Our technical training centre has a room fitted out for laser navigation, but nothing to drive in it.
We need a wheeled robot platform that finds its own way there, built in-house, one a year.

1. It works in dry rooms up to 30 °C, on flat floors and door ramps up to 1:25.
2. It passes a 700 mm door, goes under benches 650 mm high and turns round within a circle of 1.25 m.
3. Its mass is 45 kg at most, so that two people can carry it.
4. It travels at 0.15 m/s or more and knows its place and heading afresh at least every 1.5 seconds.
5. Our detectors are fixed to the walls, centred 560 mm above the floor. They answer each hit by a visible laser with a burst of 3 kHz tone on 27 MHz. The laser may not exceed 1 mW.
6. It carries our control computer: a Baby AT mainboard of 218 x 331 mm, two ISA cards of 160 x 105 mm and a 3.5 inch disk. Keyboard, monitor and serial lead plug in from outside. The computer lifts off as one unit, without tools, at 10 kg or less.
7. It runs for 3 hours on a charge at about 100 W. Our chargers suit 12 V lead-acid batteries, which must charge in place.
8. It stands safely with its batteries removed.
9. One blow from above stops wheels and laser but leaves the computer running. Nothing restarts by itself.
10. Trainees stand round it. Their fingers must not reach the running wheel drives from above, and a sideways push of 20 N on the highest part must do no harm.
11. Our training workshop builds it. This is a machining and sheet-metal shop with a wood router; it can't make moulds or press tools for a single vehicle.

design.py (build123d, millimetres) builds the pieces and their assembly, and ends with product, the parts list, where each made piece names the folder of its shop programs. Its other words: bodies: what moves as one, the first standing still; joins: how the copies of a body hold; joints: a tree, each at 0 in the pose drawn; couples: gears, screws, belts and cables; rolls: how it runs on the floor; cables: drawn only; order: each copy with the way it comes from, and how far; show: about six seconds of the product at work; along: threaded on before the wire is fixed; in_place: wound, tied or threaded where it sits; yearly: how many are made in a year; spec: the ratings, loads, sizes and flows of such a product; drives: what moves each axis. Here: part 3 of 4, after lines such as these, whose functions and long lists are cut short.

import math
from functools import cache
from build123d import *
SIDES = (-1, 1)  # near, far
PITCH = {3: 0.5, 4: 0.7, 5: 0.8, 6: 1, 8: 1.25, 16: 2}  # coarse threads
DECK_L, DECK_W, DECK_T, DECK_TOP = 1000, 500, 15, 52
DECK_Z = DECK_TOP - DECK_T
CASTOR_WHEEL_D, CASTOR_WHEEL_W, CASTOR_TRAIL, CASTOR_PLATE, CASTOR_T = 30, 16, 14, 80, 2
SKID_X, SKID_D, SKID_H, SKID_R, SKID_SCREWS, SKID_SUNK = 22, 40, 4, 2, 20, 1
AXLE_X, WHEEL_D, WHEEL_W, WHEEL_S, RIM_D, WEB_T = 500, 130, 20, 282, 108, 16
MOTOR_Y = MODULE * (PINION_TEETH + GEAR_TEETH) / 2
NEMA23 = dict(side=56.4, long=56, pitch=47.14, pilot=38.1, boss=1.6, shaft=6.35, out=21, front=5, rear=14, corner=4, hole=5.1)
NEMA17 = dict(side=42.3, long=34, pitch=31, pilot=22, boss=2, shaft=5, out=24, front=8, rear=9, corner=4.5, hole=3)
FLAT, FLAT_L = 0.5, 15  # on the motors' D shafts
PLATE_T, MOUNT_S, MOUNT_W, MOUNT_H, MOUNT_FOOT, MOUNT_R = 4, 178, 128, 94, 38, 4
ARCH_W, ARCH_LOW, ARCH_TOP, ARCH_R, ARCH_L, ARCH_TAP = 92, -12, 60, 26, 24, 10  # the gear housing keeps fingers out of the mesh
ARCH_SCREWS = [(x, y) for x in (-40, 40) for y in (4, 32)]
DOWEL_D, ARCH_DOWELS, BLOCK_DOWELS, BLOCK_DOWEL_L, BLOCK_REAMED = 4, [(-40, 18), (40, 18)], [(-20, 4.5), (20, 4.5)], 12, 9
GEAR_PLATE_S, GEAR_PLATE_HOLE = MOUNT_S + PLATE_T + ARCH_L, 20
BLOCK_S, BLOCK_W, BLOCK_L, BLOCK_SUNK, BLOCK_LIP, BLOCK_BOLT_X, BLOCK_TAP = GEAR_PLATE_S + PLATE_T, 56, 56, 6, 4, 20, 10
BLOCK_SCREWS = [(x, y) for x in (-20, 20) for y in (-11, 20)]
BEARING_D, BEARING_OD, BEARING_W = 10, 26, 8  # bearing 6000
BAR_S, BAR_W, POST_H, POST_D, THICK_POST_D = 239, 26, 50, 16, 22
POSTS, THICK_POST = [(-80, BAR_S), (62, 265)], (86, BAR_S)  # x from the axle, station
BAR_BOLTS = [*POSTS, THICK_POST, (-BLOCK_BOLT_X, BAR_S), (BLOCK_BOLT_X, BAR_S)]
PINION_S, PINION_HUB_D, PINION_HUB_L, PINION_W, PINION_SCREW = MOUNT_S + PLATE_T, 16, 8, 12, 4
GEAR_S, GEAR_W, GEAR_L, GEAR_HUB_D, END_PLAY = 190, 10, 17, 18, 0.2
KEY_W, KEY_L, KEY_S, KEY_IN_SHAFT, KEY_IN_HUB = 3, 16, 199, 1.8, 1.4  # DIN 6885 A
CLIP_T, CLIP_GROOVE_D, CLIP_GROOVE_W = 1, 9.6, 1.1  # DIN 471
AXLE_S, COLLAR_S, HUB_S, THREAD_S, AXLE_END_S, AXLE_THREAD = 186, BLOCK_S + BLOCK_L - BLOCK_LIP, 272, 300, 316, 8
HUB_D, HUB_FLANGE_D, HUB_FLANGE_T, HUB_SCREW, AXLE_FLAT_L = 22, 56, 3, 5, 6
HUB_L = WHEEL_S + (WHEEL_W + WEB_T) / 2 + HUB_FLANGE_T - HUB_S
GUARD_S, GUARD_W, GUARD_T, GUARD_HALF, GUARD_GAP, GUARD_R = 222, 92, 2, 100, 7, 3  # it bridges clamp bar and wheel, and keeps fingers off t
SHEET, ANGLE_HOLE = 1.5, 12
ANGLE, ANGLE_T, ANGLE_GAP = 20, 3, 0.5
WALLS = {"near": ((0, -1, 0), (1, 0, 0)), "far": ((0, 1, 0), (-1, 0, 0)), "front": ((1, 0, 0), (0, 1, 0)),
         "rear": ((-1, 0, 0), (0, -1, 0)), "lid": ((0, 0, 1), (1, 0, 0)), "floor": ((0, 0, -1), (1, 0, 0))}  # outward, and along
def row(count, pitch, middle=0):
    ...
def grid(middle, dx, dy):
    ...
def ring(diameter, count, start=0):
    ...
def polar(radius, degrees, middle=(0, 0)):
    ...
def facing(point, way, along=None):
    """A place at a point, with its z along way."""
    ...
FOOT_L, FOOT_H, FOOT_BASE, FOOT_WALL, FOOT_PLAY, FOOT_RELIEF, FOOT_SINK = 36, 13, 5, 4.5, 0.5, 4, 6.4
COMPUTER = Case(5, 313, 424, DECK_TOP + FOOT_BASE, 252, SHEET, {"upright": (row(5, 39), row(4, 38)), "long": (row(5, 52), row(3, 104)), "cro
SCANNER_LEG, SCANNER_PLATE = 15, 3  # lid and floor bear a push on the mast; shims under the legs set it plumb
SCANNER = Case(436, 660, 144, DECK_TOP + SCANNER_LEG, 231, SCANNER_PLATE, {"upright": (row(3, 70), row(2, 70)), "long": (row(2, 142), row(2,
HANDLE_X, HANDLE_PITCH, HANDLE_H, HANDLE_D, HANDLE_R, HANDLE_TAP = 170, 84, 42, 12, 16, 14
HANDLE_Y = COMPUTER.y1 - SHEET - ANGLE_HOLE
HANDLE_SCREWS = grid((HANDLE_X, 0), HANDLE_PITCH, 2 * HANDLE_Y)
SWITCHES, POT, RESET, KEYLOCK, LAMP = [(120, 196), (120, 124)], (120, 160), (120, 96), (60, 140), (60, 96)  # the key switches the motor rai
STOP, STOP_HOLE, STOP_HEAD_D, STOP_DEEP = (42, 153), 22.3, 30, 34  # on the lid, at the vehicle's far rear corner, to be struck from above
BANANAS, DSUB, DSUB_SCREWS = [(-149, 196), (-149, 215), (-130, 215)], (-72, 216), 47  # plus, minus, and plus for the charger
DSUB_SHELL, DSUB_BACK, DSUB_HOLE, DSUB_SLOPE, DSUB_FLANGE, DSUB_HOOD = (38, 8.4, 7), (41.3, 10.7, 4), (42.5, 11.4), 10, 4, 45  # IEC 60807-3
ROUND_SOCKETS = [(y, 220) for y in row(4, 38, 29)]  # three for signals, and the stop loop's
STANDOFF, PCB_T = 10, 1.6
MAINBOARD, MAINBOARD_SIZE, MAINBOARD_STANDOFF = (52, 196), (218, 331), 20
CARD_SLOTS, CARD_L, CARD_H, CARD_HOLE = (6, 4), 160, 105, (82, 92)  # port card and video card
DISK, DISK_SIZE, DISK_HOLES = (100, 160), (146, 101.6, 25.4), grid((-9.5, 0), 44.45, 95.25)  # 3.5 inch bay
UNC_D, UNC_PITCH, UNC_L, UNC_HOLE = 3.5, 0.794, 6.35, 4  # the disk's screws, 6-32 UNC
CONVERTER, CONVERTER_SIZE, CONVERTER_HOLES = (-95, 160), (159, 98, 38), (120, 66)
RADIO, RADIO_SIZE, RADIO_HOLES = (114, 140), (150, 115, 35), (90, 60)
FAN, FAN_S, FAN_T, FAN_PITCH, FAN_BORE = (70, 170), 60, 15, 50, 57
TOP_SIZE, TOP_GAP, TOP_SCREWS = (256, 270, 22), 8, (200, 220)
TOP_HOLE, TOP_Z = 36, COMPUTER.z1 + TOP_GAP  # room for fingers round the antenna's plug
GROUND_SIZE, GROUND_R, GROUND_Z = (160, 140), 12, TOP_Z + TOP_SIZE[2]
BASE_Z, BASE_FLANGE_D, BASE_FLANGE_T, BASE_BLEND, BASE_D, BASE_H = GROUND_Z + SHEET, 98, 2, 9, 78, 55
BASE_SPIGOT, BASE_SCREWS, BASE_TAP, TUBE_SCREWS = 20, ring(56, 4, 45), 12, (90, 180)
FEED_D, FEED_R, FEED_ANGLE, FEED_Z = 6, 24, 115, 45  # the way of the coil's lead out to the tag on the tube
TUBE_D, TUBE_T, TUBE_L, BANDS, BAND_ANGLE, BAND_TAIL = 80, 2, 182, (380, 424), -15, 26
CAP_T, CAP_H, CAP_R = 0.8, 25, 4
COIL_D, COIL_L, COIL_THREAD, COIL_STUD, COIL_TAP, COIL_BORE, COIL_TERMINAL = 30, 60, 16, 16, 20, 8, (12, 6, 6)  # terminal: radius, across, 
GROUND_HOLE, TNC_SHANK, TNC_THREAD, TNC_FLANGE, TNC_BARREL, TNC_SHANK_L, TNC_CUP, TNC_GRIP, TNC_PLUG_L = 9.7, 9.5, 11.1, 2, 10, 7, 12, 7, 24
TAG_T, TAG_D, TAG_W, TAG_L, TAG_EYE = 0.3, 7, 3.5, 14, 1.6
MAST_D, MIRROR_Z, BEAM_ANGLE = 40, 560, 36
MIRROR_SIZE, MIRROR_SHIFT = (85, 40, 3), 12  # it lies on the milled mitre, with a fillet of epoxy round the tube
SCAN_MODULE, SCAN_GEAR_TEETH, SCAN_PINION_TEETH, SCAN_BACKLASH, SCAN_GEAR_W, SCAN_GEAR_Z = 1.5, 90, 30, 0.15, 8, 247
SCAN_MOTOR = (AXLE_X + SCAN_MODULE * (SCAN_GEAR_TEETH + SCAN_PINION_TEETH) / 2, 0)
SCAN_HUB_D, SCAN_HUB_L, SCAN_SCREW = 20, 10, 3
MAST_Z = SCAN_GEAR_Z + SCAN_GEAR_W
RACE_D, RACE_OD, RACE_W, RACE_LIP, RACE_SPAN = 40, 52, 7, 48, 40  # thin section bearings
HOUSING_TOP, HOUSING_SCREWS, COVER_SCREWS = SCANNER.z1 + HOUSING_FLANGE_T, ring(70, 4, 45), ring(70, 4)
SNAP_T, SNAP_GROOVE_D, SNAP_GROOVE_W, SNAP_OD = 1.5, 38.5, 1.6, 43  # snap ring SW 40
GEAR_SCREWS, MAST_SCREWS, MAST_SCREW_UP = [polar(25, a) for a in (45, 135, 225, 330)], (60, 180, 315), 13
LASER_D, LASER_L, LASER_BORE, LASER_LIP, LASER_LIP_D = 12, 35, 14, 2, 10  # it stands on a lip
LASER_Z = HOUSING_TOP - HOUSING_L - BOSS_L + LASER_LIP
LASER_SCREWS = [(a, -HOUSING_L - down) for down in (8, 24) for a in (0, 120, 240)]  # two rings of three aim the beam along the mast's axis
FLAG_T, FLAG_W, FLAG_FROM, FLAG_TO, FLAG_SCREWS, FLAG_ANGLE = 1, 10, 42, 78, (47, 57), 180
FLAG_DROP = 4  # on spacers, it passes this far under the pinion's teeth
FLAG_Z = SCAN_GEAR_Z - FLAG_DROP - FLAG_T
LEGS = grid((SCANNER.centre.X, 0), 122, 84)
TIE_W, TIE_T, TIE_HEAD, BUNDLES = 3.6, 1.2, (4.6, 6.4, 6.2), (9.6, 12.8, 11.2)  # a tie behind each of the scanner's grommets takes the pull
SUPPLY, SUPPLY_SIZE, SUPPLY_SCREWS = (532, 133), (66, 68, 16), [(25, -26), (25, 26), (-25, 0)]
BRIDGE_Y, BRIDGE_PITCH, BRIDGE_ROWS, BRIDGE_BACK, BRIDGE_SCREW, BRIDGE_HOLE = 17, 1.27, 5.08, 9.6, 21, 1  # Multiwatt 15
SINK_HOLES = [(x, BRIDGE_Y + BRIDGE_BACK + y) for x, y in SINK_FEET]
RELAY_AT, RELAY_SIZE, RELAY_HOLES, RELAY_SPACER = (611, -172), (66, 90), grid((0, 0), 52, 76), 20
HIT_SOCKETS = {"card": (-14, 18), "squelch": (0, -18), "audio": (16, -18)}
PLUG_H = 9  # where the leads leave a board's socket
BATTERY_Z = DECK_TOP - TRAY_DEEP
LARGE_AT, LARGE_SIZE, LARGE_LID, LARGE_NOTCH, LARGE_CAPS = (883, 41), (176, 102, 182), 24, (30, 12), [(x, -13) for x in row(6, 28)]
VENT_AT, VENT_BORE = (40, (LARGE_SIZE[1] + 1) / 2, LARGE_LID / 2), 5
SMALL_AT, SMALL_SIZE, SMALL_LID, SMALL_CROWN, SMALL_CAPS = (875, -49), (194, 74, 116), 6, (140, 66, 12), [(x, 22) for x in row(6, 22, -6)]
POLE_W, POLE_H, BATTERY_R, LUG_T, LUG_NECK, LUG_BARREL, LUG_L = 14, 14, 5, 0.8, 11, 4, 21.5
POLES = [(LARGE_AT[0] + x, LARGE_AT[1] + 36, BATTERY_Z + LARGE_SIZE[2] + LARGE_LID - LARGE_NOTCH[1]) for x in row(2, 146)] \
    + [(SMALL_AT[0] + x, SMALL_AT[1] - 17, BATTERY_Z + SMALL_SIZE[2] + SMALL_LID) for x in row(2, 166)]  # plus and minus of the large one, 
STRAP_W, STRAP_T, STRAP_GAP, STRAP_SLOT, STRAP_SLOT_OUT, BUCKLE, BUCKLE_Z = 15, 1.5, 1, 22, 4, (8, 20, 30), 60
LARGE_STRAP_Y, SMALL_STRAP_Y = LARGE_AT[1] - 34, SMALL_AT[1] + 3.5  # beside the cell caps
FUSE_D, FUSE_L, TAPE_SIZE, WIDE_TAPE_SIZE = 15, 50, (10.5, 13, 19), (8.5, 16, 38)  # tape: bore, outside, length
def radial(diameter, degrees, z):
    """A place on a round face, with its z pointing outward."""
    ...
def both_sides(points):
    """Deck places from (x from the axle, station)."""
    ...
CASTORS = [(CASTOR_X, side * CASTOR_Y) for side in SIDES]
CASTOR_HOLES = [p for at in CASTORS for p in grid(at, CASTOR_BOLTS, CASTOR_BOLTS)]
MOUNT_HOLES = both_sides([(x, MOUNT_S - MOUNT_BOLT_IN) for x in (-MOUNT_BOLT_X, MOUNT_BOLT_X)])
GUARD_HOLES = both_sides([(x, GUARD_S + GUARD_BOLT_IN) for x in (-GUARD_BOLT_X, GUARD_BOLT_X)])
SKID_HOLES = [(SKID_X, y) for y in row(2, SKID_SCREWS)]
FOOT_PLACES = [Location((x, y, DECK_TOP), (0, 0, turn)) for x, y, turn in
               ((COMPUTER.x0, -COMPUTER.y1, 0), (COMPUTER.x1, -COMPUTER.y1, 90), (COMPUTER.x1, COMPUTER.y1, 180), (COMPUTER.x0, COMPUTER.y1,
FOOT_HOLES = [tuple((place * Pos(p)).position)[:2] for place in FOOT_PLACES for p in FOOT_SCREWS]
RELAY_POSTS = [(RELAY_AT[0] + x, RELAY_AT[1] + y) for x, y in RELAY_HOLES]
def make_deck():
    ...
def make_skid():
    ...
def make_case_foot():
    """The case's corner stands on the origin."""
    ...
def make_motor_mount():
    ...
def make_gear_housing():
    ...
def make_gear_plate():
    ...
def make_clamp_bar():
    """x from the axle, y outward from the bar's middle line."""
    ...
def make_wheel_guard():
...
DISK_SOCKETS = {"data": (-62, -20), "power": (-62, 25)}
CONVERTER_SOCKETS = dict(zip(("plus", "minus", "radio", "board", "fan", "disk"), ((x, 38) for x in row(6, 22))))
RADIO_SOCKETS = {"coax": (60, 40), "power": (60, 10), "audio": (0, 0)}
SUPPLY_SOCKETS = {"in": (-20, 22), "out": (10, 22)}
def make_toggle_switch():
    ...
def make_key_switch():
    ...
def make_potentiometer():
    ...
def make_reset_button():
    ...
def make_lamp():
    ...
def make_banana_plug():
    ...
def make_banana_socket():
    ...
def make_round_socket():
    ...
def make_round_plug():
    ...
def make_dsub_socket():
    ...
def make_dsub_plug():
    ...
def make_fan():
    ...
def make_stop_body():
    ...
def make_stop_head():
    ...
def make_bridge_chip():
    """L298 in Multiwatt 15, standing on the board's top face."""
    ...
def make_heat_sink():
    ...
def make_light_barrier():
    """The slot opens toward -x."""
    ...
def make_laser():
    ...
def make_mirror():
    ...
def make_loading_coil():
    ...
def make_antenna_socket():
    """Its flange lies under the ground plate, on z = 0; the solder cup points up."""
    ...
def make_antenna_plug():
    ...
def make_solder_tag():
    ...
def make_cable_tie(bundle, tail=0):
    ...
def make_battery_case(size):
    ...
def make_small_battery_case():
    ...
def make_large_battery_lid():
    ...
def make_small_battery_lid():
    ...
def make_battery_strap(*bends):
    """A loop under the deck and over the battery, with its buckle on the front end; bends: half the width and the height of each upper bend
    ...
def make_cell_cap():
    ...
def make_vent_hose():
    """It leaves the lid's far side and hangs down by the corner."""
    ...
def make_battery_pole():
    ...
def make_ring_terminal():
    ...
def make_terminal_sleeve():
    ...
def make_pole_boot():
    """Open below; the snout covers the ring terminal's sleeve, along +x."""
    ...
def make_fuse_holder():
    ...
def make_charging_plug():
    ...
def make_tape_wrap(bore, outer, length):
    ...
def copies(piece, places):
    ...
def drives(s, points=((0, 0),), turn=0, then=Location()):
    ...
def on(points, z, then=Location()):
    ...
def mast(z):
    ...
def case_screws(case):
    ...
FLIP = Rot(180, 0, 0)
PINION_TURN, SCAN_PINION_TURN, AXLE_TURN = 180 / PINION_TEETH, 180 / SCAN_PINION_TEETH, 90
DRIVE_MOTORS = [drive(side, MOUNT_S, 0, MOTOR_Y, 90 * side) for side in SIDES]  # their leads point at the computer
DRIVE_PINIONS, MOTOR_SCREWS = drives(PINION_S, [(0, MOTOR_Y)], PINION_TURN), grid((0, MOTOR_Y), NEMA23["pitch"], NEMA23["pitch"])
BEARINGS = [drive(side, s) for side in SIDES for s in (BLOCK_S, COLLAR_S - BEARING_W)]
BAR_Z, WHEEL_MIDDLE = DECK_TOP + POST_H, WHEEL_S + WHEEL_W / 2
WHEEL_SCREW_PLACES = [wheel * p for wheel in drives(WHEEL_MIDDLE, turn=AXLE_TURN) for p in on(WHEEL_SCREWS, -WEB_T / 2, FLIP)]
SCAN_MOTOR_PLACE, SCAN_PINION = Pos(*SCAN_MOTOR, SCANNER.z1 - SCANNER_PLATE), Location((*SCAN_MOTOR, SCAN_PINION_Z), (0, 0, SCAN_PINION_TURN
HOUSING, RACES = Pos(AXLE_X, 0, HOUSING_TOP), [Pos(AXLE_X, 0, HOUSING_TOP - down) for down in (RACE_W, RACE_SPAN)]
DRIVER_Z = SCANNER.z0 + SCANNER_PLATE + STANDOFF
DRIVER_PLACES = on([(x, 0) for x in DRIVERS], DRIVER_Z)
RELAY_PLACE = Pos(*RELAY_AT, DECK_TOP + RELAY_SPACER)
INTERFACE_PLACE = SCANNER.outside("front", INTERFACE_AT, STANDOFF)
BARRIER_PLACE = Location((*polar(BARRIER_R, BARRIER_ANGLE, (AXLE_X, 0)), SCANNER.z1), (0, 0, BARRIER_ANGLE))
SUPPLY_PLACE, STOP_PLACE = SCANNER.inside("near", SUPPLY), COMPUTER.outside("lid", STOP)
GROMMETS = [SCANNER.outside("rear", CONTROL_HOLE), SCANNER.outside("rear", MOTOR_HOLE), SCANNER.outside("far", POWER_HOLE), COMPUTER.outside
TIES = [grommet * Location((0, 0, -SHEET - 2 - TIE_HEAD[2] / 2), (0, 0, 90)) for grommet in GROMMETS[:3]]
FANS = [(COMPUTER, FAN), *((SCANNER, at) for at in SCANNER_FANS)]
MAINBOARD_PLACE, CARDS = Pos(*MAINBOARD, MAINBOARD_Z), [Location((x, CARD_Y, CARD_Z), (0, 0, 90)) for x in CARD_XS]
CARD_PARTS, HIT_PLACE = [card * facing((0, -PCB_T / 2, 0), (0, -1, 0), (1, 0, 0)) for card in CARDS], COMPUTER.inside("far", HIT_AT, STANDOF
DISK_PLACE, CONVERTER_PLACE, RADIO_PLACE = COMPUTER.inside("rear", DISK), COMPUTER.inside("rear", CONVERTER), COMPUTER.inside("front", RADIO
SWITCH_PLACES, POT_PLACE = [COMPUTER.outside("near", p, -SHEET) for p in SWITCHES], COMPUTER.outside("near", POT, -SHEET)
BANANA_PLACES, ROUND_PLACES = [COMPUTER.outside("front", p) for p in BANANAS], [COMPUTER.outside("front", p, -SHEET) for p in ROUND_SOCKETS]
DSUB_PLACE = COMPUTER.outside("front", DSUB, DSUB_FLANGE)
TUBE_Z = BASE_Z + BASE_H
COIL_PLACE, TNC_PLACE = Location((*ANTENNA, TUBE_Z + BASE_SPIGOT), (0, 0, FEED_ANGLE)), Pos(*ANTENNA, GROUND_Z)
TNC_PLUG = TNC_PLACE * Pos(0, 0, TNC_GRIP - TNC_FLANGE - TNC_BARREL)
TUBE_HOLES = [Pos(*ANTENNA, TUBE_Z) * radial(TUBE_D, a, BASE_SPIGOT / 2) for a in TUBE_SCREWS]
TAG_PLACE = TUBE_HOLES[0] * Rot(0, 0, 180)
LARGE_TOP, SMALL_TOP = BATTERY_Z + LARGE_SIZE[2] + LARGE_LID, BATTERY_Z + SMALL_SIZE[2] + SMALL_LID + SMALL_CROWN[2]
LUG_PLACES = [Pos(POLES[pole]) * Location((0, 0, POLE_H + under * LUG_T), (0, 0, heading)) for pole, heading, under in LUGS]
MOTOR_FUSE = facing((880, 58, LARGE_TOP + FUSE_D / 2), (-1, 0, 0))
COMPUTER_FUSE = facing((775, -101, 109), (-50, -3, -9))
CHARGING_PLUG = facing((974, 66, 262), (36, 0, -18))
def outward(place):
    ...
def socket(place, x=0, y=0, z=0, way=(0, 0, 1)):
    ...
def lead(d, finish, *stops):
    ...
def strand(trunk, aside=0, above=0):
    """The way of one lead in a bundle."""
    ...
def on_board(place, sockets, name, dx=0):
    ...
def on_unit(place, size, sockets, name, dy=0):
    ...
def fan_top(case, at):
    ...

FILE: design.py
def computer_leads():
    converter = lambda name, dy=0: on_unit(CONVERTER_PLACE, CONVERTER_SIZE, CONVERTER_SOCKETS, name, dy)
    radio = lambda name, dy=0: on_unit(RADIO_PLACE, RADIO_SIZE, RADIO_SOCKETS, name, dy)
    disk = lambda name: on_unit(DISK_PLACE, DISK_SIZE, DISK_SOCKETS, name)
    header = lambda name: socket(MAINBOARD_PLACE, *MAINBOARD_HEADERS[name], PCB_T + PLUG_H)
    card = lambda k, dx=0: socket(CARD_PARTS[0], CARD_HEADERS[k] + dx, CARD_HOLE[1], PLUG_H)
    hit = lambda name: on_board(HIT_PLACE, HIT_SOCKETS, name)
    behind = lambda place, deep, y=0, x=0: socket(place, x, y, -deep, (0, 0, -1))
    tab = lambda k, which: behind(SWITCH_PLACES[k], 28, 9.5 * which)
    loop = lambda k: behind(ROUND_PLACES[3], 10, *ring(4, 3)[k])
    terminal = lambda side: socket(COIL_PLACE, side * COIL_TERMINAL[0], 0, COIL_L + COIL_TERMINAL[2])
    on_coil = lambda x, z, way: socket(COIL_PLACE, x, 0, z, way)
    feed = FEED_Z - BASE_H - BASE_SPIGOT
    return [
        lead(3, RED, behind(BANANA_PLACES[0], 22), (190, -140, 200), tab(0, 1)), lead(3, RED, tab(0, -1), (100, -156, 192), converter("plus")),
        lead(3, RED, behind(BANANA_PLACES[2], 22), (276, -139, 205), behind(BANANA_PLACES[0], 22)), lead(3, BLACK, behind(BANANA_PLACES[1], 22), (190, -134, 212), converter("minus")),
        lead(3, RED, converter("radio", -2), (110, -116, 170), (122, -146, 138), tab(1, 1)), lead(3, RED, tab(1, -1), (134, -110, 124), (204, -10, 142), (244, 42, 148), radio("power", -2)),
        lead(3, BLACK, converter("radio", 2), (100, -92, 190), (200, -8, 156), (244, 44, 152), radio("power", 2)),
        lead(5, BLACK, converter("board"), (92, -66, 170), (196, 6, 124), (238, 90, 118), header("power")), lead(3, YELLOW, converter("disk"), (78, 0, 192), disk("power")),
        lead(2, RED, converter("fan"), (92, -10, 206), (84, 120, 212), (72, 190, 216), fan_top(COMPUTER, FAN)),
        lead(1.5, GREY, socket(CARD_PARTS[1], *DISK_HEADER, PLUG_H), (164, 50, 154), (150, 20, 150), (90, 26, 143), disk("data")),
        lead(1.5, GREY, behind(COMPUTER.outside("near", LAMP), 16), (78, -156, 106), header("panel")),
        lead(3, GREY, radio("audio"), (252, 130, 132), hit("audio")), lead(2, GREY, behind(POT_PLACE, 12), (150, -100, 140), (214, 20, 134), (228, 120, 126), hit("squelch")),
        lead(3, GREY, hit("card"), (220, 150, 164), (210, 126, 176), card(1, 12)),
        lead(4, GREY, card(0), (222, 30, 196), (250, -46, 212), behind(DSUB_PLACE, DSUB_FLANGE + DSUB_BACK[2])),
        *(lead(3, GREY, card(1, dx), (226 + 6 * k, 84 + dx, 200), (256, y + 24, 222), behind(p, 10)) for k, (p, (y, _), dx) in enumerate(zip(ROUND_PLACES, ROUND_SOCKETS, row(3, 6, -6)))),
        lead(2.5, BLUE, loop(0), (262, 76, 234), (196, -20, 232), (110, -80, 222), (74, -140, 164), behind(COMPUTER.outside("near", KEYLOCK), 24)),
        lead(2.5, BLUE, loop(1), (262, 80, 210), (240, 10, 172), (196, -90, 122), (132, -156, 102), behind(COMPUTER.outside("near", RESET), 18)),
        lead(2.5, BLUE, loop(2), (240, 110, 226), (150, 116, 228), (108, 80, 214), (100, 50, 176), (72, 60, 152), (54, 110, 156), (44, 146, 186), behind(STOP_PLACE, STOP_DEEP)),
        lead(5, BLACK, radio("coax"), (236, 34, 182), (222, -30, 184), (206, -92, 182), (166, -112, 180), (134, -82, 184), (140, -30, 190), (157, -4, 216), behind(TNC_PLUG, TNC_PLUG_L)),
        lead(1.5, WHITE, socket(TNC_PLACE, z=TNC_CUP), on_coil(0, COIL_L + COIL_TERMINAL[2], (0, 0, 1)), on_coil(-6, COIL_L + 12, (-1, 0, 0)), terminal(-1)),
        lead(1.5, RED, terminal(1), on_coil(18, COIL_L + 12, (1, 0, 0)), *(on_coil(FEED_R, z, (0, 0, -1)) for z in (COIL_L + 6, feed + 6)), on_coil(FEED_R + 6, feed, (1, 0, 0)),
             on_coil(BASE_D / 2, feed, (1, 0, 0)), (*polar(TUBE_D / 2 + 10, FEED_ANGLE - 12, ANTENNA), BASE_Z + FEED_Z + 4), socket(TAG_PLACE, TAG_L - TAG_W / 2, 0, TAG_T))]


RED, BLACK, YELLOW, WHITE, GREY, BLUE, PALE = (f"{colour} plastic" for colour in ("#c8322a", "black", "#d8c040", "white", "#9c9c98", "#1e2a5a", "#a4b4c8"))
GROMMET_WAYS = [*ring(8, 5, 198)[:3], *ring(8, 5, 198)[:2:-1], (0, 0)]
SUPPLY_TRUNK = [(668, -112, 88), (632, -118, 90), (560, -114, 113), (505, -114, 128), (466, -132, 152)]
SIGNAL_TRUNK = [(410, -22, 228), (421, -68, 199), (428, -95, 152), (460, -106, 124), (512, -106, 102), (580, -104, 72), (640, -110, 59), (700, -102, 59), (724, -66, 60), (730, -38, 67)]
TAPES = [strand(SIGNAL_TRUNK)[k] for k in (0, 3, 8)]


if __name__ == "__main__":
    assembly = Compound(children=[
        Pos(0, 0, DECK_Z) * make_deck(),  # Deck-1
        Pos(SKID_X, 0, DECK_Z) * make_skid(),  # Skid-1
        *copies(make_screw("countersunk", 3, 16), on(SKID_HOLES, DECK_Z - SKID_H + SKID_SUNK, FLIP)),  # Skid screw
        *copies(make_castor_plate(), on(CASTORS, DECK_Z)),  # Castor plate
        *copies(make_castor_fork(), on(CASTORS, DECK_Z)),  # Castor fork
        *copies(make_castor_wheel(), on(CASTORS, DECK_Z)),  # Castor wheel
        *copies(make_washer(5.3, 10, 1), on(CASTOR_HOLES, DECK_TOP)),  # Castor washer
        *copies(make_screw("hex", 5, 25), on(CASTOR_HOLES, DECK_TOP + 1)),  # Castor bolt
        *copies(make_lock_nut(5), on(CASTOR_HOLES, DECK_Z - CASTOR_T, FLIP)),  # Castor nut
        *copies(make_case_foot(), FOOT_PLACES),  # Case foot
        *copies(make_screw("countersunk", 3, 16), on(FOOT_HOLES, DECK_TOP + FOOT_BASE - 0.2)),  # Foot screw

        *copies(make_motor_mount(), drives(MOUNT_S)),  # Motor mount
        *copies(make_motor_caps(NEMA23), DRIVE_MOTORS),  # Drive motor caps
        *copies(make_motor_stator(NEMA23), DRIVE_MOTORS),  # Drive motor stator
        *copies(make_motor_shaft(NEMA23), drives(MOUNT_S, [(0, MOTOR_Y)], PINION_TURN)),  # Drive motor shaft
        *copies(make_screw("cap", 4, 10), drives(MOUNT_S - NEMA23["front"], MOTOR_SCREWS, then=FLIP)),  # Motor screw
        *copies(make_drive_pinion(), DRIVE_PINIONS),  # Drive pinion
        *copies(make_screw("set", PINION_SCREW, 5), [p * radial(NEMA23["shaft"] - 2 * FLAT + 2 * 5, 90, PINION_HUB_L / 2) for p in DRIVE_PINIONS]),  # Pinion set screw
        *copies(make_gear_housing(), drives(MOUNT_S + PLATE_T)),  # Gear housing
        *copies(make_screw("cap", 4, 12), drives(MOUNT_S, ARCH_SCREWS, then=FLIP) + drives(BLOCK_S, ARCH_SCREWS)),  # Gear housing screw
        *copies(make_dowel(ARCH_L + 2 * PLATE_T), drives(MOUNT_S, ARCH_DOWELS)),  # Housing dowel
        *copies(make_gear_plate(), drives(GEAR_PLATE_S)),  # Gear plate
        *copies(make_dowel(BLOCK_DOWEL_L), drives(GEAR_PLATE_S, BLOCK_DOWELS)),  # Block dowel
        *copies(make_screw("button", 4, 12), drives(GEAR_PLATE_S, BLOCK_SCREWS, then=FLIP)),  # Block screw
        *copies(make_bearing_block(), drives(BLOCK_S)),  # Bearing block
        *copies(make_washer(15.7, BEARING_OD, BEARING_W), BEARINGS),  # Axle bearing outer ring
        *copies(make_washer(BEARING_D, 15.1, BEARING_W), BEARINGS),  # Axle bearing inner ring
        *copies(make_axle_sleeve(), drives(BLOCK_S + BEARING_W)),  # Axle sleeve
        *copies(make_axle(), drives(AXLE_S, turn=AXLE_TURN)),  # Axle
        *copies(make_gear_spacer(), drives(GEAR_S + GEAR_L)),  # Gear spacer
        *copies(make_key(), drives(KEY_S, turn=AXLE_TURN, then=radial(BEARING_D - 2 * KEY_IN_SHAFT, 0, 0))),  # Gear key
        *copies(make_drive_gear(), drives(GEAR_S, turn=AXLE_TURN)),  # Drive gear
        *copies(make_open_ring(CLIP_GROOVE_D, 13, CLIP_T, 3), drives(GEAR_S - CLIP_T)),  # Axle circlip
        *copies(make_wheel_hub(), drives(HUB_S, turn=AXLE_TURN)),  # Wheel hub
        *copies(make_screw("set", 4, 6), drives(HUB_S, turn=AXLE_TURN, then=radial(BEARING_D - 2 * FLAT + 2 * 6, 0, HUB_SCREW))),  # Hub set screw
        *copies(make_wheel_disc(), drives(WHEEL_MIDDLE, turn=AXLE_TURN)),  # Wheel disc
        *copies(make_washer(3.2, 9, 0.8), WHEEL_SCREW_PLACES),  # Disc washer
        *copies(make_screw("pan", 3, 20), [p * Pos(0, 0, 0.8) for p in WHEEL_SCREW_PLACES]),  # Disc screw
        *copies(make_tyre(), drives(WHEEL_MIDDLE)),  # Tyre
        *copies(make_washer(8.4, 16, 1.6), drives(HUB_S + HUB_L)),  # Wheel washer
        *copies(make_lock_nut(AXLE_THREAD), drives(HUB_S + HUB_L + 1.6)),  # Wheel nut
        *copies(make_screw("hex", 5, 30), on(MOUNT_HOLES, DECK_TOP + PLATE_T)),  # Mount bolt
        *copies(make_washer(5.3, 15, 1), on(MOUNT_HOLES, DECK_Z, FLIP)),  # Mount washer
        *copies(make_lock_nut(5), on(MOUNT_HOLES, DECK_Z - 1, FLIP)),  # Mount nut
        *copies(make_post(), on(both_sides(POSTS), DECK_TOP)),  # Post
        *copies(make_thick_post(), on(both_sides([THICK_POST]), DECK_TOP)),  # Thick post
        *copies(make_clamp_bar(), [Pos(AXLE_X, -BAR_S, BAR_Z + PLATE_T) * FLIP, Pos(AXLE_X, BAR_S, BAR_Z)]),  # Clamp bar
        *copies(make_screw("hex", 6, 80), on(both_sides(BAR_BOLTS), DECK_Z - 1.6, FLIP)),  # Bar bolt
        *copies(make_washer(6.4, 18, 1.6), on(both_sides(BAR_BOLTS), DECK_Z, FLIP)),  # Bar washer
        *copies(make_lock_nut(6), on(both_sides(BAR_BOLTS), BAR_Z + PLATE_T)),  # Bar nut
        *copies(make_wheel_guard(), drives(GUARD_S)),  # Wheel guard
        *copies(make_screw("hex", 5, 25), on(GUARD_HOLES, DECK_TOP + GUARD_T)),  # Guard bolt
        *copies(make_washer(5.3, 15, 1), on(GUARD_HOLES, DECK_Z, FLIP)),  # Guard washer
        *copies(make_lock_nut(5), on(GUARD_HOLES, DECK_Z - 1, FLIP)),  # Guard nut

        SCANNER.plane("floor").location * make_scanner_floor(),  # Scanner floor-1
        SCANNER.plane("lid").location * make_scanner_lid(),  # Scanner lid-1
        SCANNER.plane("near").location * make_scanner_near_panel(),  # Scanner near panel-1
        SCANNER.plane("far").location * make_scanner_far_panel(),  # Scanner far panel-1
        SCANNER.plane("front").location * make_scanner_front_panel(),  # Scanner front panel-1
        SCANNER.plane("rear").location * make_scanner_rear_panel(),  # Scanner rear panel-1
        *copies(make_scanner_upright(), SCANNER.angle_places("upright")),  # Scanner upright
        *copies(make_scanner_long_angle(), SCANNER.angle_places("long")),  # Scanner long angle
        *copies(make_scanner_cross_angle(), SCANNER.angle_places("cross")),  # Scanner cross angle
        *copies(make_screw("pan", 3, 6), case_screws(SCANNER)),  # Scanner case screw
        *copies(make_standoff(4, SCANNER_LEG), on(LEGS, DECK_TOP)),  # Scanner leg
        *copies(make_screw("pan", 4, 8), on(LEGS, SCANNER.z0 + SCANNER_PLATE)),  # Leg screw
        *copies(make_washer(4.3, 12, 1), on(LEGS, DECK_Z, FLIP)),  # Leg washer
        *copies(make_screw("pan", 4, 25), on(LEGS, DECK_Z - 1, FLIP)),  # Leg bolt
        *copies(make_standoff(3, STANDOFF), on(DRIVER_POSTS, DRIVER_Z - STANDOFF)),  # Driver standoff
        *copies(make_screw("pan", 3, 8), on(DRIVER_POSTS, SCANNER.z0, FLIP)),  # Standoff screw
        *copies(make_screw("pan", 3, 6), on(DRIVER_POSTS, DRIVER_Z + PCB_T)),  # Driver screw
        *copies(make_driver_board(), DRIVER_PLACES),  # Driver board
        *copies(make_bridge_chip(), [p * Pos(0, BRIDGE_Y, PCB_T) for p in DRIVER_PLACES]),  # Bridge chip
        *copies(make_heat_sink(), [p * Pos(0, BRIDGE_Y + BRIDGE_BACK, PCB_T) for p in DRIVER_PLACES]),  # Heat sink
        *copies(make_screw("pan", 3, 6), [p * facing((0, BRIDGE_Y + BRIDGE_BACK - 1.6, PCB_T + BRIDGE_SCREW), (0, -1, 0)) for p in DRIVER_PLACES]),  # Bridge screw
        *copies(make_screw("pan", 3, 8), [p * foot for p in DRIVER_PLACES for foot in on(SINK_HOLES, 0, FLIP)]),  # Heat sink screw
        SUPPLY_PLACE * cased_unit(SUPPLY_SIZE, SUPPLY_SCREWS, SUPPLY_SOCKETS.values()),  # Laser supply-1
        *copies(make_screw("pan", 3, 6), [SCANNER.outside("near", p) for p in SUPPLY_HOLES]),  # Laser supply screw
        *copies(make_grommet(), GROMMETS),  # Grommet
        TIES[0] * make_cable_tie(BUNDLES[0]),  # Control lead tie-1
        TIES[1] * make_cable_tie(BUNDLES[1]),  # Motor lead tie-1
        TIES[2] * make_cable_tie(BUNDLES[2]),  # Supply lead tie-1
        *copies(make_standoff(3, STANDOFF), [SCANNER.outside("front", p) for p in INTERFACE_POSTS]),  # Interface standoff
        *copies(make_screw("pan", 3, 6), [SCANNER.inside("front", p) for p in INTERFACE_POSTS] + [SCANNER.outside("front", p, STANDOFF + PCB_T) for p in INTERFACE_POSTS]),  # Interface screw
        INTERFACE_PLACE * make_interface_board(),  # Interface board-1
        *copies(make_washer(3.2, 7, RELAY_SPACER), on(RELAY_POSTS, DECK_TOP)),  # Relay spacer
        RELAY_PLACE * make_relay_board(),  # Relay board-1
        *copies(make_screw("pan", 2.9, 32), on(RELAY_POSTS, DECK_TOP + RELAY_SPACER + PCB_T)),  # Relay screw

        HOUSING * make_scanner_housing(),  # Scanner housing-1
        *copies(make_screw("pan", 3, 8), on(HOUSING_HOLES, SCANNER.z1 - SCANNER_PLATE, FLIP)),  # Housing screw
        *copies(make_race_ring(RACE_PITCH + 0.6 * RACE_BALL, RACE_OD), RACES),  # Mast bearing outer ring
        *copies(make_race_ring(RACE_D, RACE_PITCH - 0.6 * RACE_BALL), RACES),  # Mast bearing inner ring
        *copies(make_race_balls(), RACES),  # Mast bearing balls
        RACES[1] * Pos(0, 0, RACE_W) * make_scanner_sleeve(),  # Scanner sleeve-1
        HOUSING * make_bearing_cover(),  # Bearing cover-1
        *copies(make_screw("pan", 3, 6), [HOUSING * p for p in on(COVER_SCREWS, SHEET)]),  # Cover screw
        mast(HOUSING_TOP) * make_spindle(),  # Spindle-1
        mast(HOUSING_TOP - RACE_SPAN - SNAP_T) * make_open_ring(SNAP_GROOVE_D, SNAP_OD, SNAP_T),  # Spindle snap ring-1
        mast(SCAN_GEAR_Z) * make_scanner_gear(),  # Scanner gear-1
        *copies(make_screw("pan", 3, 12), [mast(MAST_Z) * p for p in on(GEAR_SCREWS, 0)]),  # Gear screw
        *copies(make_washer(3.2, 6, FLAG_DROP), [mast(FLAG_Z) * p for p in on(FLAG_HOLES, FLAG_T)]),  # Flag spacer
        mast(FLAG_Z) * Rot(0, 0, FLAG_ANGLE) * make_index_flag(),  # Index flag-1
        *copies(make_screw("pan", 3, 12), [mast(FLAG_Z) * p for p in on(FLAG_HOLES, 0, FLIP)]),  # Flag screw
        mast(MAST_Z) * make_mast(),  # Mast-1
        *copies(make_screw("pan", 3, 8), [mast(MAST_Z) * radial(MAST_D, a, MAST_SCREW_UP) for a in MAST_SCREWS]),  # Mast screw
        mast(MAST_Z) * MITRE.location * Pos(-MIRROR_SHIFT, 0, 0) * make_mirror(),  # Mirror-1
        SCAN_MOTOR_PLACE * make_motor_caps(NEMA17),  # Scanner motor caps-1
        SCAN_MOTOR_PLACE * make_motor_stator(NEMA17),  # Scanner motor stator-1
        SCAN_MOTOR_PLACE * Rot(0, 0, SCAN_PINION_TURN) * make_motor_shaft(NEMA17),  # Scanner motor shaft-1
        *copies(make_screw("pan", 3, 6), on(SCAN_MOTOR_HOLES, SCANNER.z1)),  # Scanner motor screw
        SCAN_PINION * make_scanner_pinion(),  # Scanner pinion-1

        SCAN_PINION * radial(NEMA17["shaft"] - 2 * FLAT + 2 * 8, 90, SCAN_HUB_L / 2) * make_screw("set", SCAN_SCREW, 8),  # Scanner set screw-1
        Pos(AXLE_X, 0, LASER_Z) * make_laser(),  # Laser-1
        *copies(make_screw("set", 3, 6), [HOUSING * radial(LASER_D + 2 * 6, a, z) for a, z in LASER_SCREWS]),  # Aiming screw
        BARRIER_PLACE * make_light_barrier(),  # Light barrier-1
        *copies(make_screw("pan", 3, 10), on(BARRIER_HOLES, SCANNER.z1 - SCANNER_PLATE, FLIP)),  # Barrier screw
        Pos(*SCAN_MOTOR, SCANNER.z1) * make_gear_hood(),  # Gear hood-1
        *copies(make_screw("pan", 3, 10), on(HOOD_HOLES, SCANNER.z1 - SCANNER_PLATE, FLIP)),  # Hood screw

        COMPUTER.plane("floor").location * make_computer_floor(),  # Computer floor-1
        COMPUTER.plane("lid").location * make_computer_lid(),  # Computer lid-1
        COMPUTER.plane("near").location * make_computer_near_panel(),  # Computer near panel-1
        COMPUTER.plane("far").location * make_computer_far_panel(),  # Computer far panel-1
        COMPUTER.plane("front").location * make_computer_front_panel(),  # Computer front panel-1
        COMPUTER.plane("rear").location * make_computer_rear_panel(),  # Computer rear panel-1
        *copies(make_computer_upright(), COMPUTER.angle_places("upright")),  # Computer upright
        *copies(make_computer_long_angle(), COMPUTER.angle_places("long")[:2]),  # Computer long angle
        COMPUTER.angle_places("long")[2] * make_near_handle_angle(),  # Near handle angle-1
        COMPUTER.angle_places("long")[3] * make_far_handle_angle(),  # Far handle angle-1
        *copies(make_computer_cross_angle(), COMPUTER.angle_places("cross")),  # Computer cross angle
        *copies(make_screw("pan", 3, 6), case_screws(COMPUTER)),  # Computer case screw
        *copies(make_handle(), on([(HANDLE_X, side * HANDLE_Y) for side in SIDES], COMPUTER.z1)),  # Handle
        *copies(make_screw("pan", 4, 16), on(HANDLE_SCREWS, COMPUTER.z1 - SHEET - ANGLE_T, FLIP)),  # Handle screw
        *copies(make_standoff(3, MAINBOARD_STANDOFF), on(MAINBOARD_POSTS, MAINBOARD_Z - MAINBOARD_STANDOFF)),  # Mainboard standoff
        *copies(make_screw("pan", 3, 6), on(MAINBOARD_POSTS, COMPUTER.z0, FLIP) + on(MAINBOARD_POSTS, MAINBOARD_Z + PCB_T)),  # Mainboard screw
        MAINBOARD_PLACE * make_mainboard(),  # Mainboard-1
        MAINBOARD_PLACE * Pos(0, 0, PCB_T) * make_mainboard_parts(),  # Mainboard parts-1
        CARDS[0] * make_card(),  # Port card-1
        CARD_PARTS[0] * make_port_card_parts(),  # Port card parts-1
        CARDS[1] * make_card(),  # Video card-1
        CARD_PARTS[1] * make_video_card_parts(),  # Video card parts-1
        *copies(make_card_bracket(), [COMPUTER.inside("far", p) for p in BRACKETS]),  # Card bracket
        *copies(make_screw("pan", 3, 8), [p * Pos(CARD_HOLE) for p in CARD_PARTS] + [COMPUTER.outside("far", p) for p in BRACKET_SCREWS]),  # Bracket screw
        *copies(make_lock_nut(3), [p * Pos(*CARD_HOLE, -PCB_T - SHEET) * FLIP for p in CARD_PARTS] + [COMPUTER.inside("far", p, SHEET) for p in BRACKET_SCREWS]),  # Bracket nut
        *copies(make_standoff(3, STANDOFF), [COMPUTER.inside("far", p) for p in HIT_POSTS]),  # Hit board standoff
        HIT_PLACE * make_hit_board(),  # Hit board-1
        *copies(make_screw("pan", 3, 6), [COMPUTER.outside("far", p) for p in HIT_POSTS] + [COMPUTER.inside("far", p, STANDOFF + PCB_T) for p in HIT_POSTS]),  # Hit board screw
        DISK_PLACE * cased_unit(DISK_SIZE, DISK_HOLES, DISK_SOCKETS.values(), UNC_D),  # Hard disk-1
        *copies(make_screw("pan", UNC_D, UNC_L), [COMPUTER.outside("rear", p) for p in DISK_SCREWS]),  # Disk screw
        CONVERTER_PLACE * cased_unit(CONVERTER_SIZE, grid((0, 0), *CONVERTER_HOLES), CONVERTER_SOCKETS.values()),  # Converter-1
        RADIO_PLACE * cased_unit(RADIO_SIZE, grid((0, 0), *RADIO_HOLES), RADIO_SOCKETS.values()),  # Radio-1
        *copies(make_screw("pan", 3, 6), [COMPUTER.outside("rear", p) for p in grid(CONVERTER, *CONVERTER_HOLES)]),  # Converter screw
        *copies(make_screw("pan", 3, 6), [COMPUTER.outside("front", p) for p in grid(RADIO, *RADIO_HOLES)]),  # Radio screw
        *copies(make_fan(), [case.inside("far", at) for case, at in FANS]),  # Fan
        *copies(make_screw("pan", 4, 25), [case.outside("far", p) for case, at in FANS for p in grid(at, FAN_PITCH, FAN_PITCH)]),  # Fan screw
        *copies(make_lock_nut(4), [case.inside("far", p, FAN_T) for case, at in FANS for p in grid(at, FAN_PITCH, FAN_PITCH)]),  # Fan nut
        *copies(make_toggle_switch(), SWITCH_PLACES),  # Toggle switch
        *copies(make_nut(12, 14, 2.5), [COMPUTER.outside("near", p) for p in SWITCHES] + [COMPUTER.inside("near", RESET)]),  # Switch nut
        POT_PLACE * make_potentiometer(),  # Squelch potentiometer-1
        *copies(make_nut(8, 11, 2), [COMPUTER.outside("near", POT), COMPUTER.inside("near", LAMP)] + [COMPUTER.inside("front", p) for p in BANANAS]),  # Panel nut
        COMPUTER.outside("near", RESET) * make_reset_button(),  # Reset button-1
        COMPUTER.outside("near", LAMP) * make_lamp(),  # Power lamp-1
        COMPUTER.outside("near", KEYLOCK) * make_key_switch(),  # Key switch-1
        COMPUTER.inside("near", KEYLOCK) * make_nut(19, 22, 3),  # Key switch nut-1
        STOP_PLACE * make_stop_body(),  # Stop button body-1
        STOP_PLACE * Pos(0, 0, 10) * make_stop_head(),  # Stop button head-1
        COMPUTER.inside("lid", STOP) * make_washer(22, 29, 6),  # Stop button nut-1
        *copies(make_banana_socket(), BANANA_PLACES[::2]),  # Red socket
        BANANA_PLACES[1] * make_banana_socket(),  # Black socket-1
        BANANA_PLACES[0] * Pos(0, 0, 2.5) * make_banana_plug(),  # Red plug-1
        BANANA_PLACES[1] * Pos(0, 0, 2.5) * make_banana_plug(),  # Black plug-1
        *copies(make_round_socket(), ROUND_PLACES[:3]),  # Round socket
        ROUND_PLACES[3] * make_round_socket(),  # Loop socket-1
        *copies(make_nut(12, 14, 2.5), [COMPUTER.outside("front", p) for p in ROUND_SOCKETS]),  # Socket nut
        *copies(make_round_plug(), ROUND_PLACES[:3]),  # Round plug
        ROUND_PLACES[3] * make_round_plug(),  # Loop plug-1
        DSUB_PLACE * make_dsub_socket(),  # D-sub socket-1
        *copies(make_screw("pan", 3, 5), [COMPUTER.inside("front", p) for p in DSUB_HOLES]),  # D-sub screw
        DSUB_PLACE * make_dsub_plug(),  # D-sub plug-1

        *copies(make_washer(4.3, 10, TOP_GAP), on(grid(ANTENNA, *TOP_SCREWS), COMPUTER.z1)),  # Top spacer
        Pos(*ANTENNA, TOP_Z) * make_wooden_top(),  # Wooden top-1
        *copies(make_screw("pan", 4.2, 22), on(grid(ANTENNA, *TOP_SCREWS), COMPUTER.z1 - SHEET, FLIP)),  # Top screw
        Pos(*ANTENNA, GROUND_Z) * make_ground_plate(),  # Ground plate-1
        TNC_PLACE * make_antenna_socket(),  # Antenna socket-1
        Pos(*ANTENNA, BASE_Z) * make_nut(TNC_SHANK, 12.7, 2.5),  # Antenna socket nut-1
        TNC_PLUG * make_antenna_plug(),  # Antenna plug-1
        Pos(*ANTENNA, BASE_Z) * make_antenna_base(),  # Antenna base-1
        *copies(make_washer(4.3, 12, 1), [Pos(ANTENNA) * p for p in on(BASE_SCREWS, TOP_Z, FLIP)]),  # Base washer
        *copies(make_screw("pan", 4, 35), [Pos(ANTENNA) * p for p in on(BASE_SCREWS, TOP_Z - 1, FLIP)]),  # Base screw
        COIL_PLACE * make_loading_coil(),  # Loading coil-1
        Pos(*ANTENNA, TUBE_Z) * make_antenna_tube(),  # Antenna tube-1
        TAG_PLACE * make_solder_tag(),  # Solder tag-1
        *copies(make_screw("pan", 4, 12), [TUBE_HOLES[0] * Pos(0, 0, TAG_T), TUBE_HOLES[1]]),  # Tube screw
        Pos(*ANTENNA, TUBE_Z + TUBE_L - CAP_H) * make_antenna_cap(),  # Antenna cap-1
        *copies(make_cable_tie(TUBE_D, BAND_TAIL), [Location((*ANTENNA, z), (0, 0, BAND_ANGLE)) for z in BANDS]),  # Antenna band

        Pos(*LARGE_AT, BATTERY_Z) * make_battery_case(LARGE_SIZE),  # Large battery case-1
        Pos(*LARGE_AT, BATTERY_Z + LARGE_SIZE[2]) * make_large_battery_lid(),  # Large battery lid-1
        *copies(make_cell_cap(), [Pos(LARGE_AT) * p for p in on(LARGE_CAPS, LARGE_TOP)]),  # Large battery cap
        *copies(make_battery_pole(), [Pos(p) for p in POLES[:2]]),  # Large battery pole
        Pos(*LARGE_AT, BATTERY_Z + LARGE_SIZE[2]) * Pos(VENT_AT) * make_vent_hose(),  # Vent hose-1
        Pos(*SMALL_AT, BATTERY_Z) * make_small_battery_case(),  # Small battery case-1
        Pos(*SMALL_AT, BATTERY_Z + SMALL_SIZE[2]) * make_small_battery_lid(),  # Small battery lid-1
        *copies(make_cell_cap(), [Pos(SMALL_AT) * p for p in on(SMALL_CAPS, SMALL_TOP)]),  # Small battery cap
        *copies(make_battery_pole(), [Pos(p) for p in POLES[2:]]),  # Small battery pole
        Pos(LARGE_AT[0], LARGE_STRAP_Y, BATTERY_Z) * make_battery_strap((LARGE_SIZE[0] / 2 + STRAP_GAP, LARGE_TOP - BATTERY_Z)),  # Large strap-1
        Pos(SMALL_AT[0], SMALL_STRAP_Y, BATTERY_Z) * make_battery_strap((SMALL_SIZE[0] / 2 + STRAP_GAP, SMALL_SIZE[2] + SMALL_LID), (SMALL_CROWN[0] / 2, SMALL_TOP - BATTERY_Z)),  # Small strap-1
        *copies(make_ring_terminal(), LUG_PLACES),  # Ring terminal
        *copies(make_terminal_sleeve(), LUG_PLACES),  # Terminal sleeve
        *copies(make_screw("hex", 6, 10), [p * Pos(0, 0, LUG_T) for p in LUG_PLACES[1:]]),  # Pole bolt
        *copies(make_pole_boot(), LUG_PLACES[1::2]),  # Pole boot
        MOTOR_FUSE * make_fuse_holder(),  # Motor fuse-1
        COMPUTER_FUSE * make_fuse_holder(),  # Computer fuse-1
        CHARGING_PLUG * make_charging_plug(),  # Charging plug-1
        *copies(make_tape_wrap(*TAPE_SIZE), TAPES),  # Tape wrap
        strand(SUPPLY_TRUNK)[1] * make_tape_wrap(*WIDE_TAPE_SIZE),  # Wide tape wrap-1
    ])


# ======== Product

def named(name, count, first=1):
    return [f"{name}-{k}" for k in range(first, first + count)]


def made(names, material, finish):
    return {name: {"folder": name.lower().replace(" ", "_"), "material": material, "finish": finish} for name in names.split(", ")}


def standard(size, *names, **more):
    return {name: {"bought": size, **more} for name in names}


def bought(names, sold_as, material, finish, grams, *threads, **more):
    entry = {"bought": sold_as, "material": material, "finish": finish, "grams": grams, **({"threads": list(threads)} if threads else {}), **more}
    return {name: entry for name in names.split(", ")}


def thread(male, d, low, high, pitch=None, at=(0, 0)):
    return {"male": male, "d": d, "pitch": pitch or PITCH[d], "from": [*at, low], "to": [*at, high]}


def tapped(d, deep, places):
    return [thread(False, d, 0, deep, at=at) for at in places]


def standoff_threads(d, length):
    return [thread(False, d, end, length / 2) for end in (0, length)]


def put(what, way, travel=60):
    return {"put": [what] if isinstance(what, str) else what, "from": [round(c, 4) for c in way], "travel": travel}


def group(name, first, *steps):
    return {"group": name, "steps": [{"put": [first] if isinstance(first, str) else first}, *steps]}


def screws_of(case, name, wall, at_walls):
    """The screws through one wall of a case, along its edges with these walls."""
    return [f"{name} case screw-{k}" for k, (a, b, _) in enumerate(case.screws(), 1) if a == wall and b in at_walls]


ABOVE, BELOW, NEAR, FAR, FRONT, REAR = (WALLS[w][0] for w in ("lid", "floor", "near", "far", "front", "rear"))
SIDE_WALLS = ("near", "far", "front", "rear")
STEEL, FREE_STEEL, ALUMINIUM, SHEET_METAL, SECTION, ACETAL = "mild steel S235", "free-cutting steel 11SMnPb30", "aluminium 6061-T6", "aluminium 5052-H32", "aluminium 6063-T6", "acetal (POM)"
DRIVE_MOTOR = "NEMA stepper motor 23, 56 x 56, D shaft 6.35, 1.1 N m, 1.5 A"
SCANNER_MOTOR = "NEMA stepper motor 17, 42 x 34, D shaft 5, 0.26 N m, 1.2 A"
WHEEL, CASTOR = "plastic wheel 130 x 20 with rubber tyre, bore 22, three bolt holes on 40, 50 kg", "swivel castor with plate 80 x 80, wheel 30 x 16, 25 kg"
MAST_BEARING, STOP_BUTTON = "thin section bearing 40 x 52 x 7, radial, 3.4 kN", "one-piece emergency stop button, bush M22, 30 mm head, twist release, 1 NC, 24 V 3 A"
LARGE_BATTERY, SMALL_BATTERY = "lead-acid battery 12 V 30 Ah, M6 poles", "lead-acid battery 12 V 15 Ah, M6 poles"
VIDEO_NAME = "ISA card with VGA, IDE and serial port, 5 V 3 W"
LUG = "crimp ring terminal M6, blue, 1.5-2.5 mm2"
MAINBOARD_NAME, CARD_NAME = "Baby AT mainboard with 486 processor and memory, 5 V 15 W", "ISA card with 48 digital lines and 8 analogue inputs, 5 V 2 W"


def drive_steps(k, side):
    """One wheel drive, built on the bench and bolted to the deck."""
    one = lambda *names: [f"{name}-{k}" for name in names]
    some = lambda name, count, skip=0: named(name, count, skip + count * (k - 1) + 1)
    out, inward = (0, side, 0), (0, -side, 0)
    bearing = lambda n: [f"Axle bearing {which} ring-{2 * k - n}" for which in ("outer", "inner")]
    return [
        group(f"axle {k}", one("Bearing block"), put(bearing(0), inward, 70), put(one("Axle sleeve"), inward), put(bearing(1), inward), put(some("Block dowel", 2), inward),
              put(one("Gear plate"), inward), put(some("Block screw", 4), inward), put(one("Axle"), out, 100), put(one("Gear spacer"), inward),
              {"put": one("Gear key"), "path": [[0, 0, KEY_W], [0, -side * 40, 0]]}, put(one("Drive gear"), inward), put(one("Axle circlip"), inward)),
        group(f"housing {k}", one("Gear housing"), put(some("Housing dowel", 2), out)),
        group(f"drive {k}", one("Motor mount"), put(one("Drive motor caps", "Drive motor stator", "Drive motor shaft"), inward, 80), put(some("Motor screw", 4), inward, 80),
              put(one("Drive pinion"), out), put(one("Pinion set screw"), outward(DRIVE_PINIONS[k - 1] * radial(1, 90, 0))), put(f"@housing {k}", out),
              put(some("Gear housing screw", 4), inward), put(f"@axle {k}", out), put(some("Gear housing screw", 4, 8), out, 80)),
        put(f"@drive {k}", ABOVE), put(some("Mount bolt", 2), ABOVE, 110), put(some("Mount washer", 2), BELOW), put(some("Mount nut", 2), BELOW),
        put(some("Post", 2) + one("Thick post"), ABOVE), put(one("Clamp bar"), ABOVE), put(some("Bar washer", 5), BELOW), put(some("Bar bolt", 5), BELOW, 100), put(some("Bar nut", 5), ABOVE),
        group(f"wheel {k}", one("Wheel disc", "Tyre"), put(one("Wheel hub"), out), put(some("Disc washer", 3), inward), put(some("Disc screw", 3), inward)),
        put(f"@wheel {k}", out), put(one("Wheel washer"), out), put(one("Wheel nut"), out), put(one("Hub set screw"), ABOVE, 80),
        put(one("Wheel guard"), ABOVE, 100), put(some("Guard bolt", 2), ABOVE, 80), put(some("Guard washer", 2), BELOW), put(some("Guard nut", 2), BELOW)]


def floor_steps(case, name):
    return [put(named(f"{name} long angle", 2) + named(f"{name} cross angle", 2), ABOVE), put(screws_of(case, name, "floor", SIDE_WALLS), BELOW)]


def wall_group(case, name, wall, *steps):
    """A side panel with what it carries; the near and the far one take their two uprights."""
    out = WALLS[wall][0]
    uprights = [put(named(f"{name} upright", 2, 1 if wall == "near" else 3), -Vector(out)), put(screws_of(case, name, wall, ("front", "rear")), out)]
    return group(f"{name} {wall} wall", f"{name} {wall} panel-1", *(uprights if wall in ("near", "far") else ()), *steps)


def wall_steps(case, name):
    return [step for wall in SIDE_WALLS for step in
            (put(f"@{name} {wall} wall", WALLS[wall][0], 80), put(screws_of(case, name, wall, ("floor",) if wall in ("near", "far") else ("floor", "near", "far")), WALLS[wall][0]))]


def lid_steps(case, name):
    return [put(f"@{name} lid", ABOVE, 120), *(put(screws_of(case, name, wall, ("lid",)), WALLS[wall][0]) for wall in SIDE_WALLS)]


def race(k):
    return [f"Mast bearing {part}-{k}" for part in ("outer ring", "inner ring", "balls")]


SCANNER_STEPS = [
    *(group(f"driver {k}", f"Driver board-{k}", put(f"Heat sink-{k}", ABOVE), put(named("Heat sink screw", 2, 2 * k - 1), BELOW), put(f"Bridge chip-{k}", ABOVE),
            put(f"Bridge screw-{k}", NEAR)) for k in (1, 2, 3)),
    wall_group(SCANNER, "Scanner", "near", put("Laser supply-1", FAR), put(named("Laser supply screw", 3), NEAR)),
    wall_group(SCANNER, "Scanner", "far", put(named("Fan", 2, 2), NEAR), put(["Grommet-3", *named("Fan screw", 8, 5)], FAR), put(named("Fan nut", 8, 5), NEAR)),
    wall_group(SCANNER, "Scanner", "front", put(named("Interface standoff", 4), FRONT), put(named("Interface screw", 4), REAR)),
    wall_group(SCANNER, "Scanner", "rear", put(named("Grommet", 2), REAR)),
    group("spindle", "Spindle-1", put("Bearing cover-1", BELOW), put(race(1), BELOW), put("Scanner sleeve-1", BELOW), put(race(2), BELOW), put("Spindle snap ring-1", BELOW)),
    group("scanner gear", "Scanner gear-1", put(named("Flag spacer", 2), BELOW), put("Index flag-1", BELOW), put(named("Flag screw", 2), BELOW)),
    group("Scanner lid", "Scanner lid-1", put(named("Scanner long angle", 2, 3) + named("Scanner cross angle", 2, 3), BELOW), put(screws_of(SCANNER, "Scanner", "lid", SIDE_WALLS), ABOVE),
          put("Scanner housing-1", ABOVE, 80), put(named("Housing screw", 4), BELOW, 80), put("Laser-1", ABOVE, 100),
          *(put(f"Aiming screw-{k}", outward(radial(1, a, 0)), 30) for k, (a, _) in enumerate(LASER_SCREWS, 1)),
          put(["Scanner motor caps-1", "Scanner motor stator-1", "Scanner motor shaft-1"], BELOW), put(named("Scanner motor screw", 4), ABOVE),
          put("@spindle", ABOVE), put(named("Cover screw", 4), ABOVE), put("@scanner gear", ABOVE), put(named("Gear screw", 4), ABOVE),
          put("Scanner pinion-1", ABOVE), put("Scanner set screw-1", outward(SCAN_PINION * radial(1, 90, 0))), put("Light barrier-1", ABOVE), put(named("Barrier screw", 2), BELOW),
          put("Gear hood-1", ABOVE), put(named("Hood screw", 2), BELOW),
          put("Mast-1", ABOVE), *(put(f"Mast screw-{k}", outward(mast(0) * radial(1, a, 0))) for k, a in enumerate(MAST_SCREWS, 1)), put("Mirror-1", outward(mast(0) * MITRE.location))),
    group("scanner", "Scanner floor-1", *floor_steps(SCANNER, "Scanner"), put(named("Driver standoff", 12), ABOVE), put(named("Standoff screw", 12), BELOW),
          put(named("Scanner leg", 4), BELOW), put(named("Leg screw", 4), ABOVE), *(put(f"@driver {k}", ABOVE) for k in (1, 2, 3)), put(named("Driver screw", 12), ABOVE, 80),
          *wall_steps(SCANNER, "Scanner"), {"put": ["Control lead tie-1", "Motor lead tie-1", "Supply lead tie-1"], "in_place": "tied"},
          *lid_steps(SCANNER, "Scanner"), put("Interface board-1", FRONT), put(named("Interface screw", 4, 5), FRONT)),
    put("@scanner", ABOVE, 120), put(named("Leg washer", 4), BELOW), put(named("Leg bolt", 4), BELOW),
    put(named("Relay spacer", 4), ABOVE), put("Relay board-1", ABOVE), put(named("Relay screw", 4), ABOVE)]

COMPUTER_STEPS = [
    wall_group(COMPUTER, "Computer", "near", put([*named("Toggle switch", 2), "Squelch potentiometer-1"], FAR), put([*named("Switch nut", 2), "Panel nut-1"], NEAR),
               put(["Reset button-1", "Power lamp-1", "Key switch-1"], NEAR), put(["Switch nut-3", "Panel nut-2", "Key switch nut-1"], FAR)),
    wall_group(COMPUTER, "Computer", "far", put([*named("Hit board standoff", 4), "Fan-1"], NEAR), put(named("Hit board screw", 4) + named("Fan screw", 4), FAR),
               put(["Hit board-1", *named("Fan nut", 4)], NEAR), put(named("Hit board screw", 4, 5), NEAR)),
    wall_group(COMPUTER, "Computer", "front", put([*named("Red socket", 2), "Black socket-1", "D-sub socket-1"], FRONT),
               put([*named("Panel nut", 3, 3), *named("Round socket", 3), "Loop socket-1", *named("D-sub screw", 2)], REAR), put(named("Socket nut", 4), FRONT),
               put("Radio-1", REAR), put(named("Radio screw", 4), FRONT)),
    wall_group(COMPUTER, "Computer", "rear", put(["Hard disk-1", "Converter-1"], FRONT), put(named("Disk screw", 4) + named("Converter screw", 4), REAR)),
    *(group(f"card {k}", [f"{name} card-1", f"{name} card parts-1"], put(f"Card bracket-{k}", REAR), put(f"Bracket screw-{k}", FRONT), put(f"Bracket nut-{k}", REAR))
      for k, name in enumerate(("Port", "Video"), 1)),
    # The feed wire is soldered into the socket's cup in the open. It then rises through base and coil, which turns round it, to a screw terminal on top.
    group("ground plate", "Ground plate-1", put("Antenna socket-1", BELOW), put("Antenna socket nut-1", ABOVE), put("Antenna plug-1", BELOW)),
    group("antenna", "Wooden top-1", put("@ground plate", ABOVE), put("Antenna base-1", ABOVE), put(named("Base washer", 4), BELOW), put(named("Base screw", 4), BELOW),
          put("Loading coil-1", ABOVE), put("Antenna tube-1", ABOVE, 100), put("Solder tag-1", outward(TAG_PLACE)), *(put(f"Tube screw-{k}", outward(p)) for k, p in enumerate(TUBE_HOLES, 1)),
          put("Antenna cap-1", ABOVE), {"put": named("Antenna band", 2), "in_place": "tied"}),
    group("Computer lid", "Computer lid-1", put(["Stop button body-1", "Stop button head-1"], ABOVE), put("Stop button nut-1", BELOW),
          put(["Near handle angle-1", "Far handle angle-1", *named("Computer cross angle", 2, 3)], BELOW), put(screws_of(COMPUTER, "Computer", "lid", SIDE_WALLS), ABOVE),
          put([*named("Handle", 2), *named("Top spacer", 4), "Grommet-4"], ABOVE), put("@antenna", ABOVE), put(named("Handle screw", 4) + named("Top screw", 4), BELOW)),
    group("computer", "Computer floor-1", *floor_steps(COMPUTER, "Computer"), put(named("Mainboard standoff", 6), ABOVE), put(named("Mainboard screw", 6), BELOW),
          put(["Mainboard-1", "Mainboard parts-1"], ABOVE), put(named("Mainboard screw", 6, 7), ABOVE), put("@card 1", ABOVE), put("@card 2", ABOVE),
          *wall_steps(COMPUTER, "Computer"), put(named("Bracket screw", 2, 3), FAR), put(named("Bracket nut", 2, 3), NEAR, 10), *lid_steps(COMPUTER, "Computer")),
    put("@computer", ABOVE, 220), put(["Red plug-1", "Black plug-1", "D-sub plug-1", *named("Round plug", 3), "Loop plug-1"], FRONT, 30)]

product = {
    "name": "Laser-navigated robot platform",
    "yearly": 1,
    "pieces": {
        **made("Deck", "plywood", "pine"), **made("Skid", ACETAL, "white plastic"), **made("Case foot", ACETAL, "white plastic"),
        **made("Motor mount, Gear plate, Clamp bar", STEEL, "black paint"), **made("Post, Thick post", FREE_STEEL, "blackened steel"),
        **made("Bearing block, Gear housing", ALUMINIUM, "black anodised"), **made("Axle sleeve", ALUMINIUM, "aluminium"), **made("Gear spacer", ALUMINIUM, "aluminium"),
        **made("Axle", "steel C45", "steel"), **made("Wheel hub", ALUMINIUM, "aluminium"),
        **made("Drive pinion, Drive gear", "steel C45", "blackened steel"),  # the teeth are greased
        **made("Computer floor, Computer lid, Computer near panel, Computer far panel, Computer front panel, Computer rear panel", SHEET_METAL, "aluminium"),
        **made("Scanner floor, Scanner lid, Scanner near panel, Scanner far panel, Scanner front panel, Scanner rear panel", SHEET_METAL, "aluminium"),
        **made("Computer upright, Computer long angle, Computer cross angle, Near handle angle, Far handle angle", SECTION, "aluminium"),
        **made("Scanner upright, Scanner long angle, Scanner cross angle", SECTION, "aluminium"),
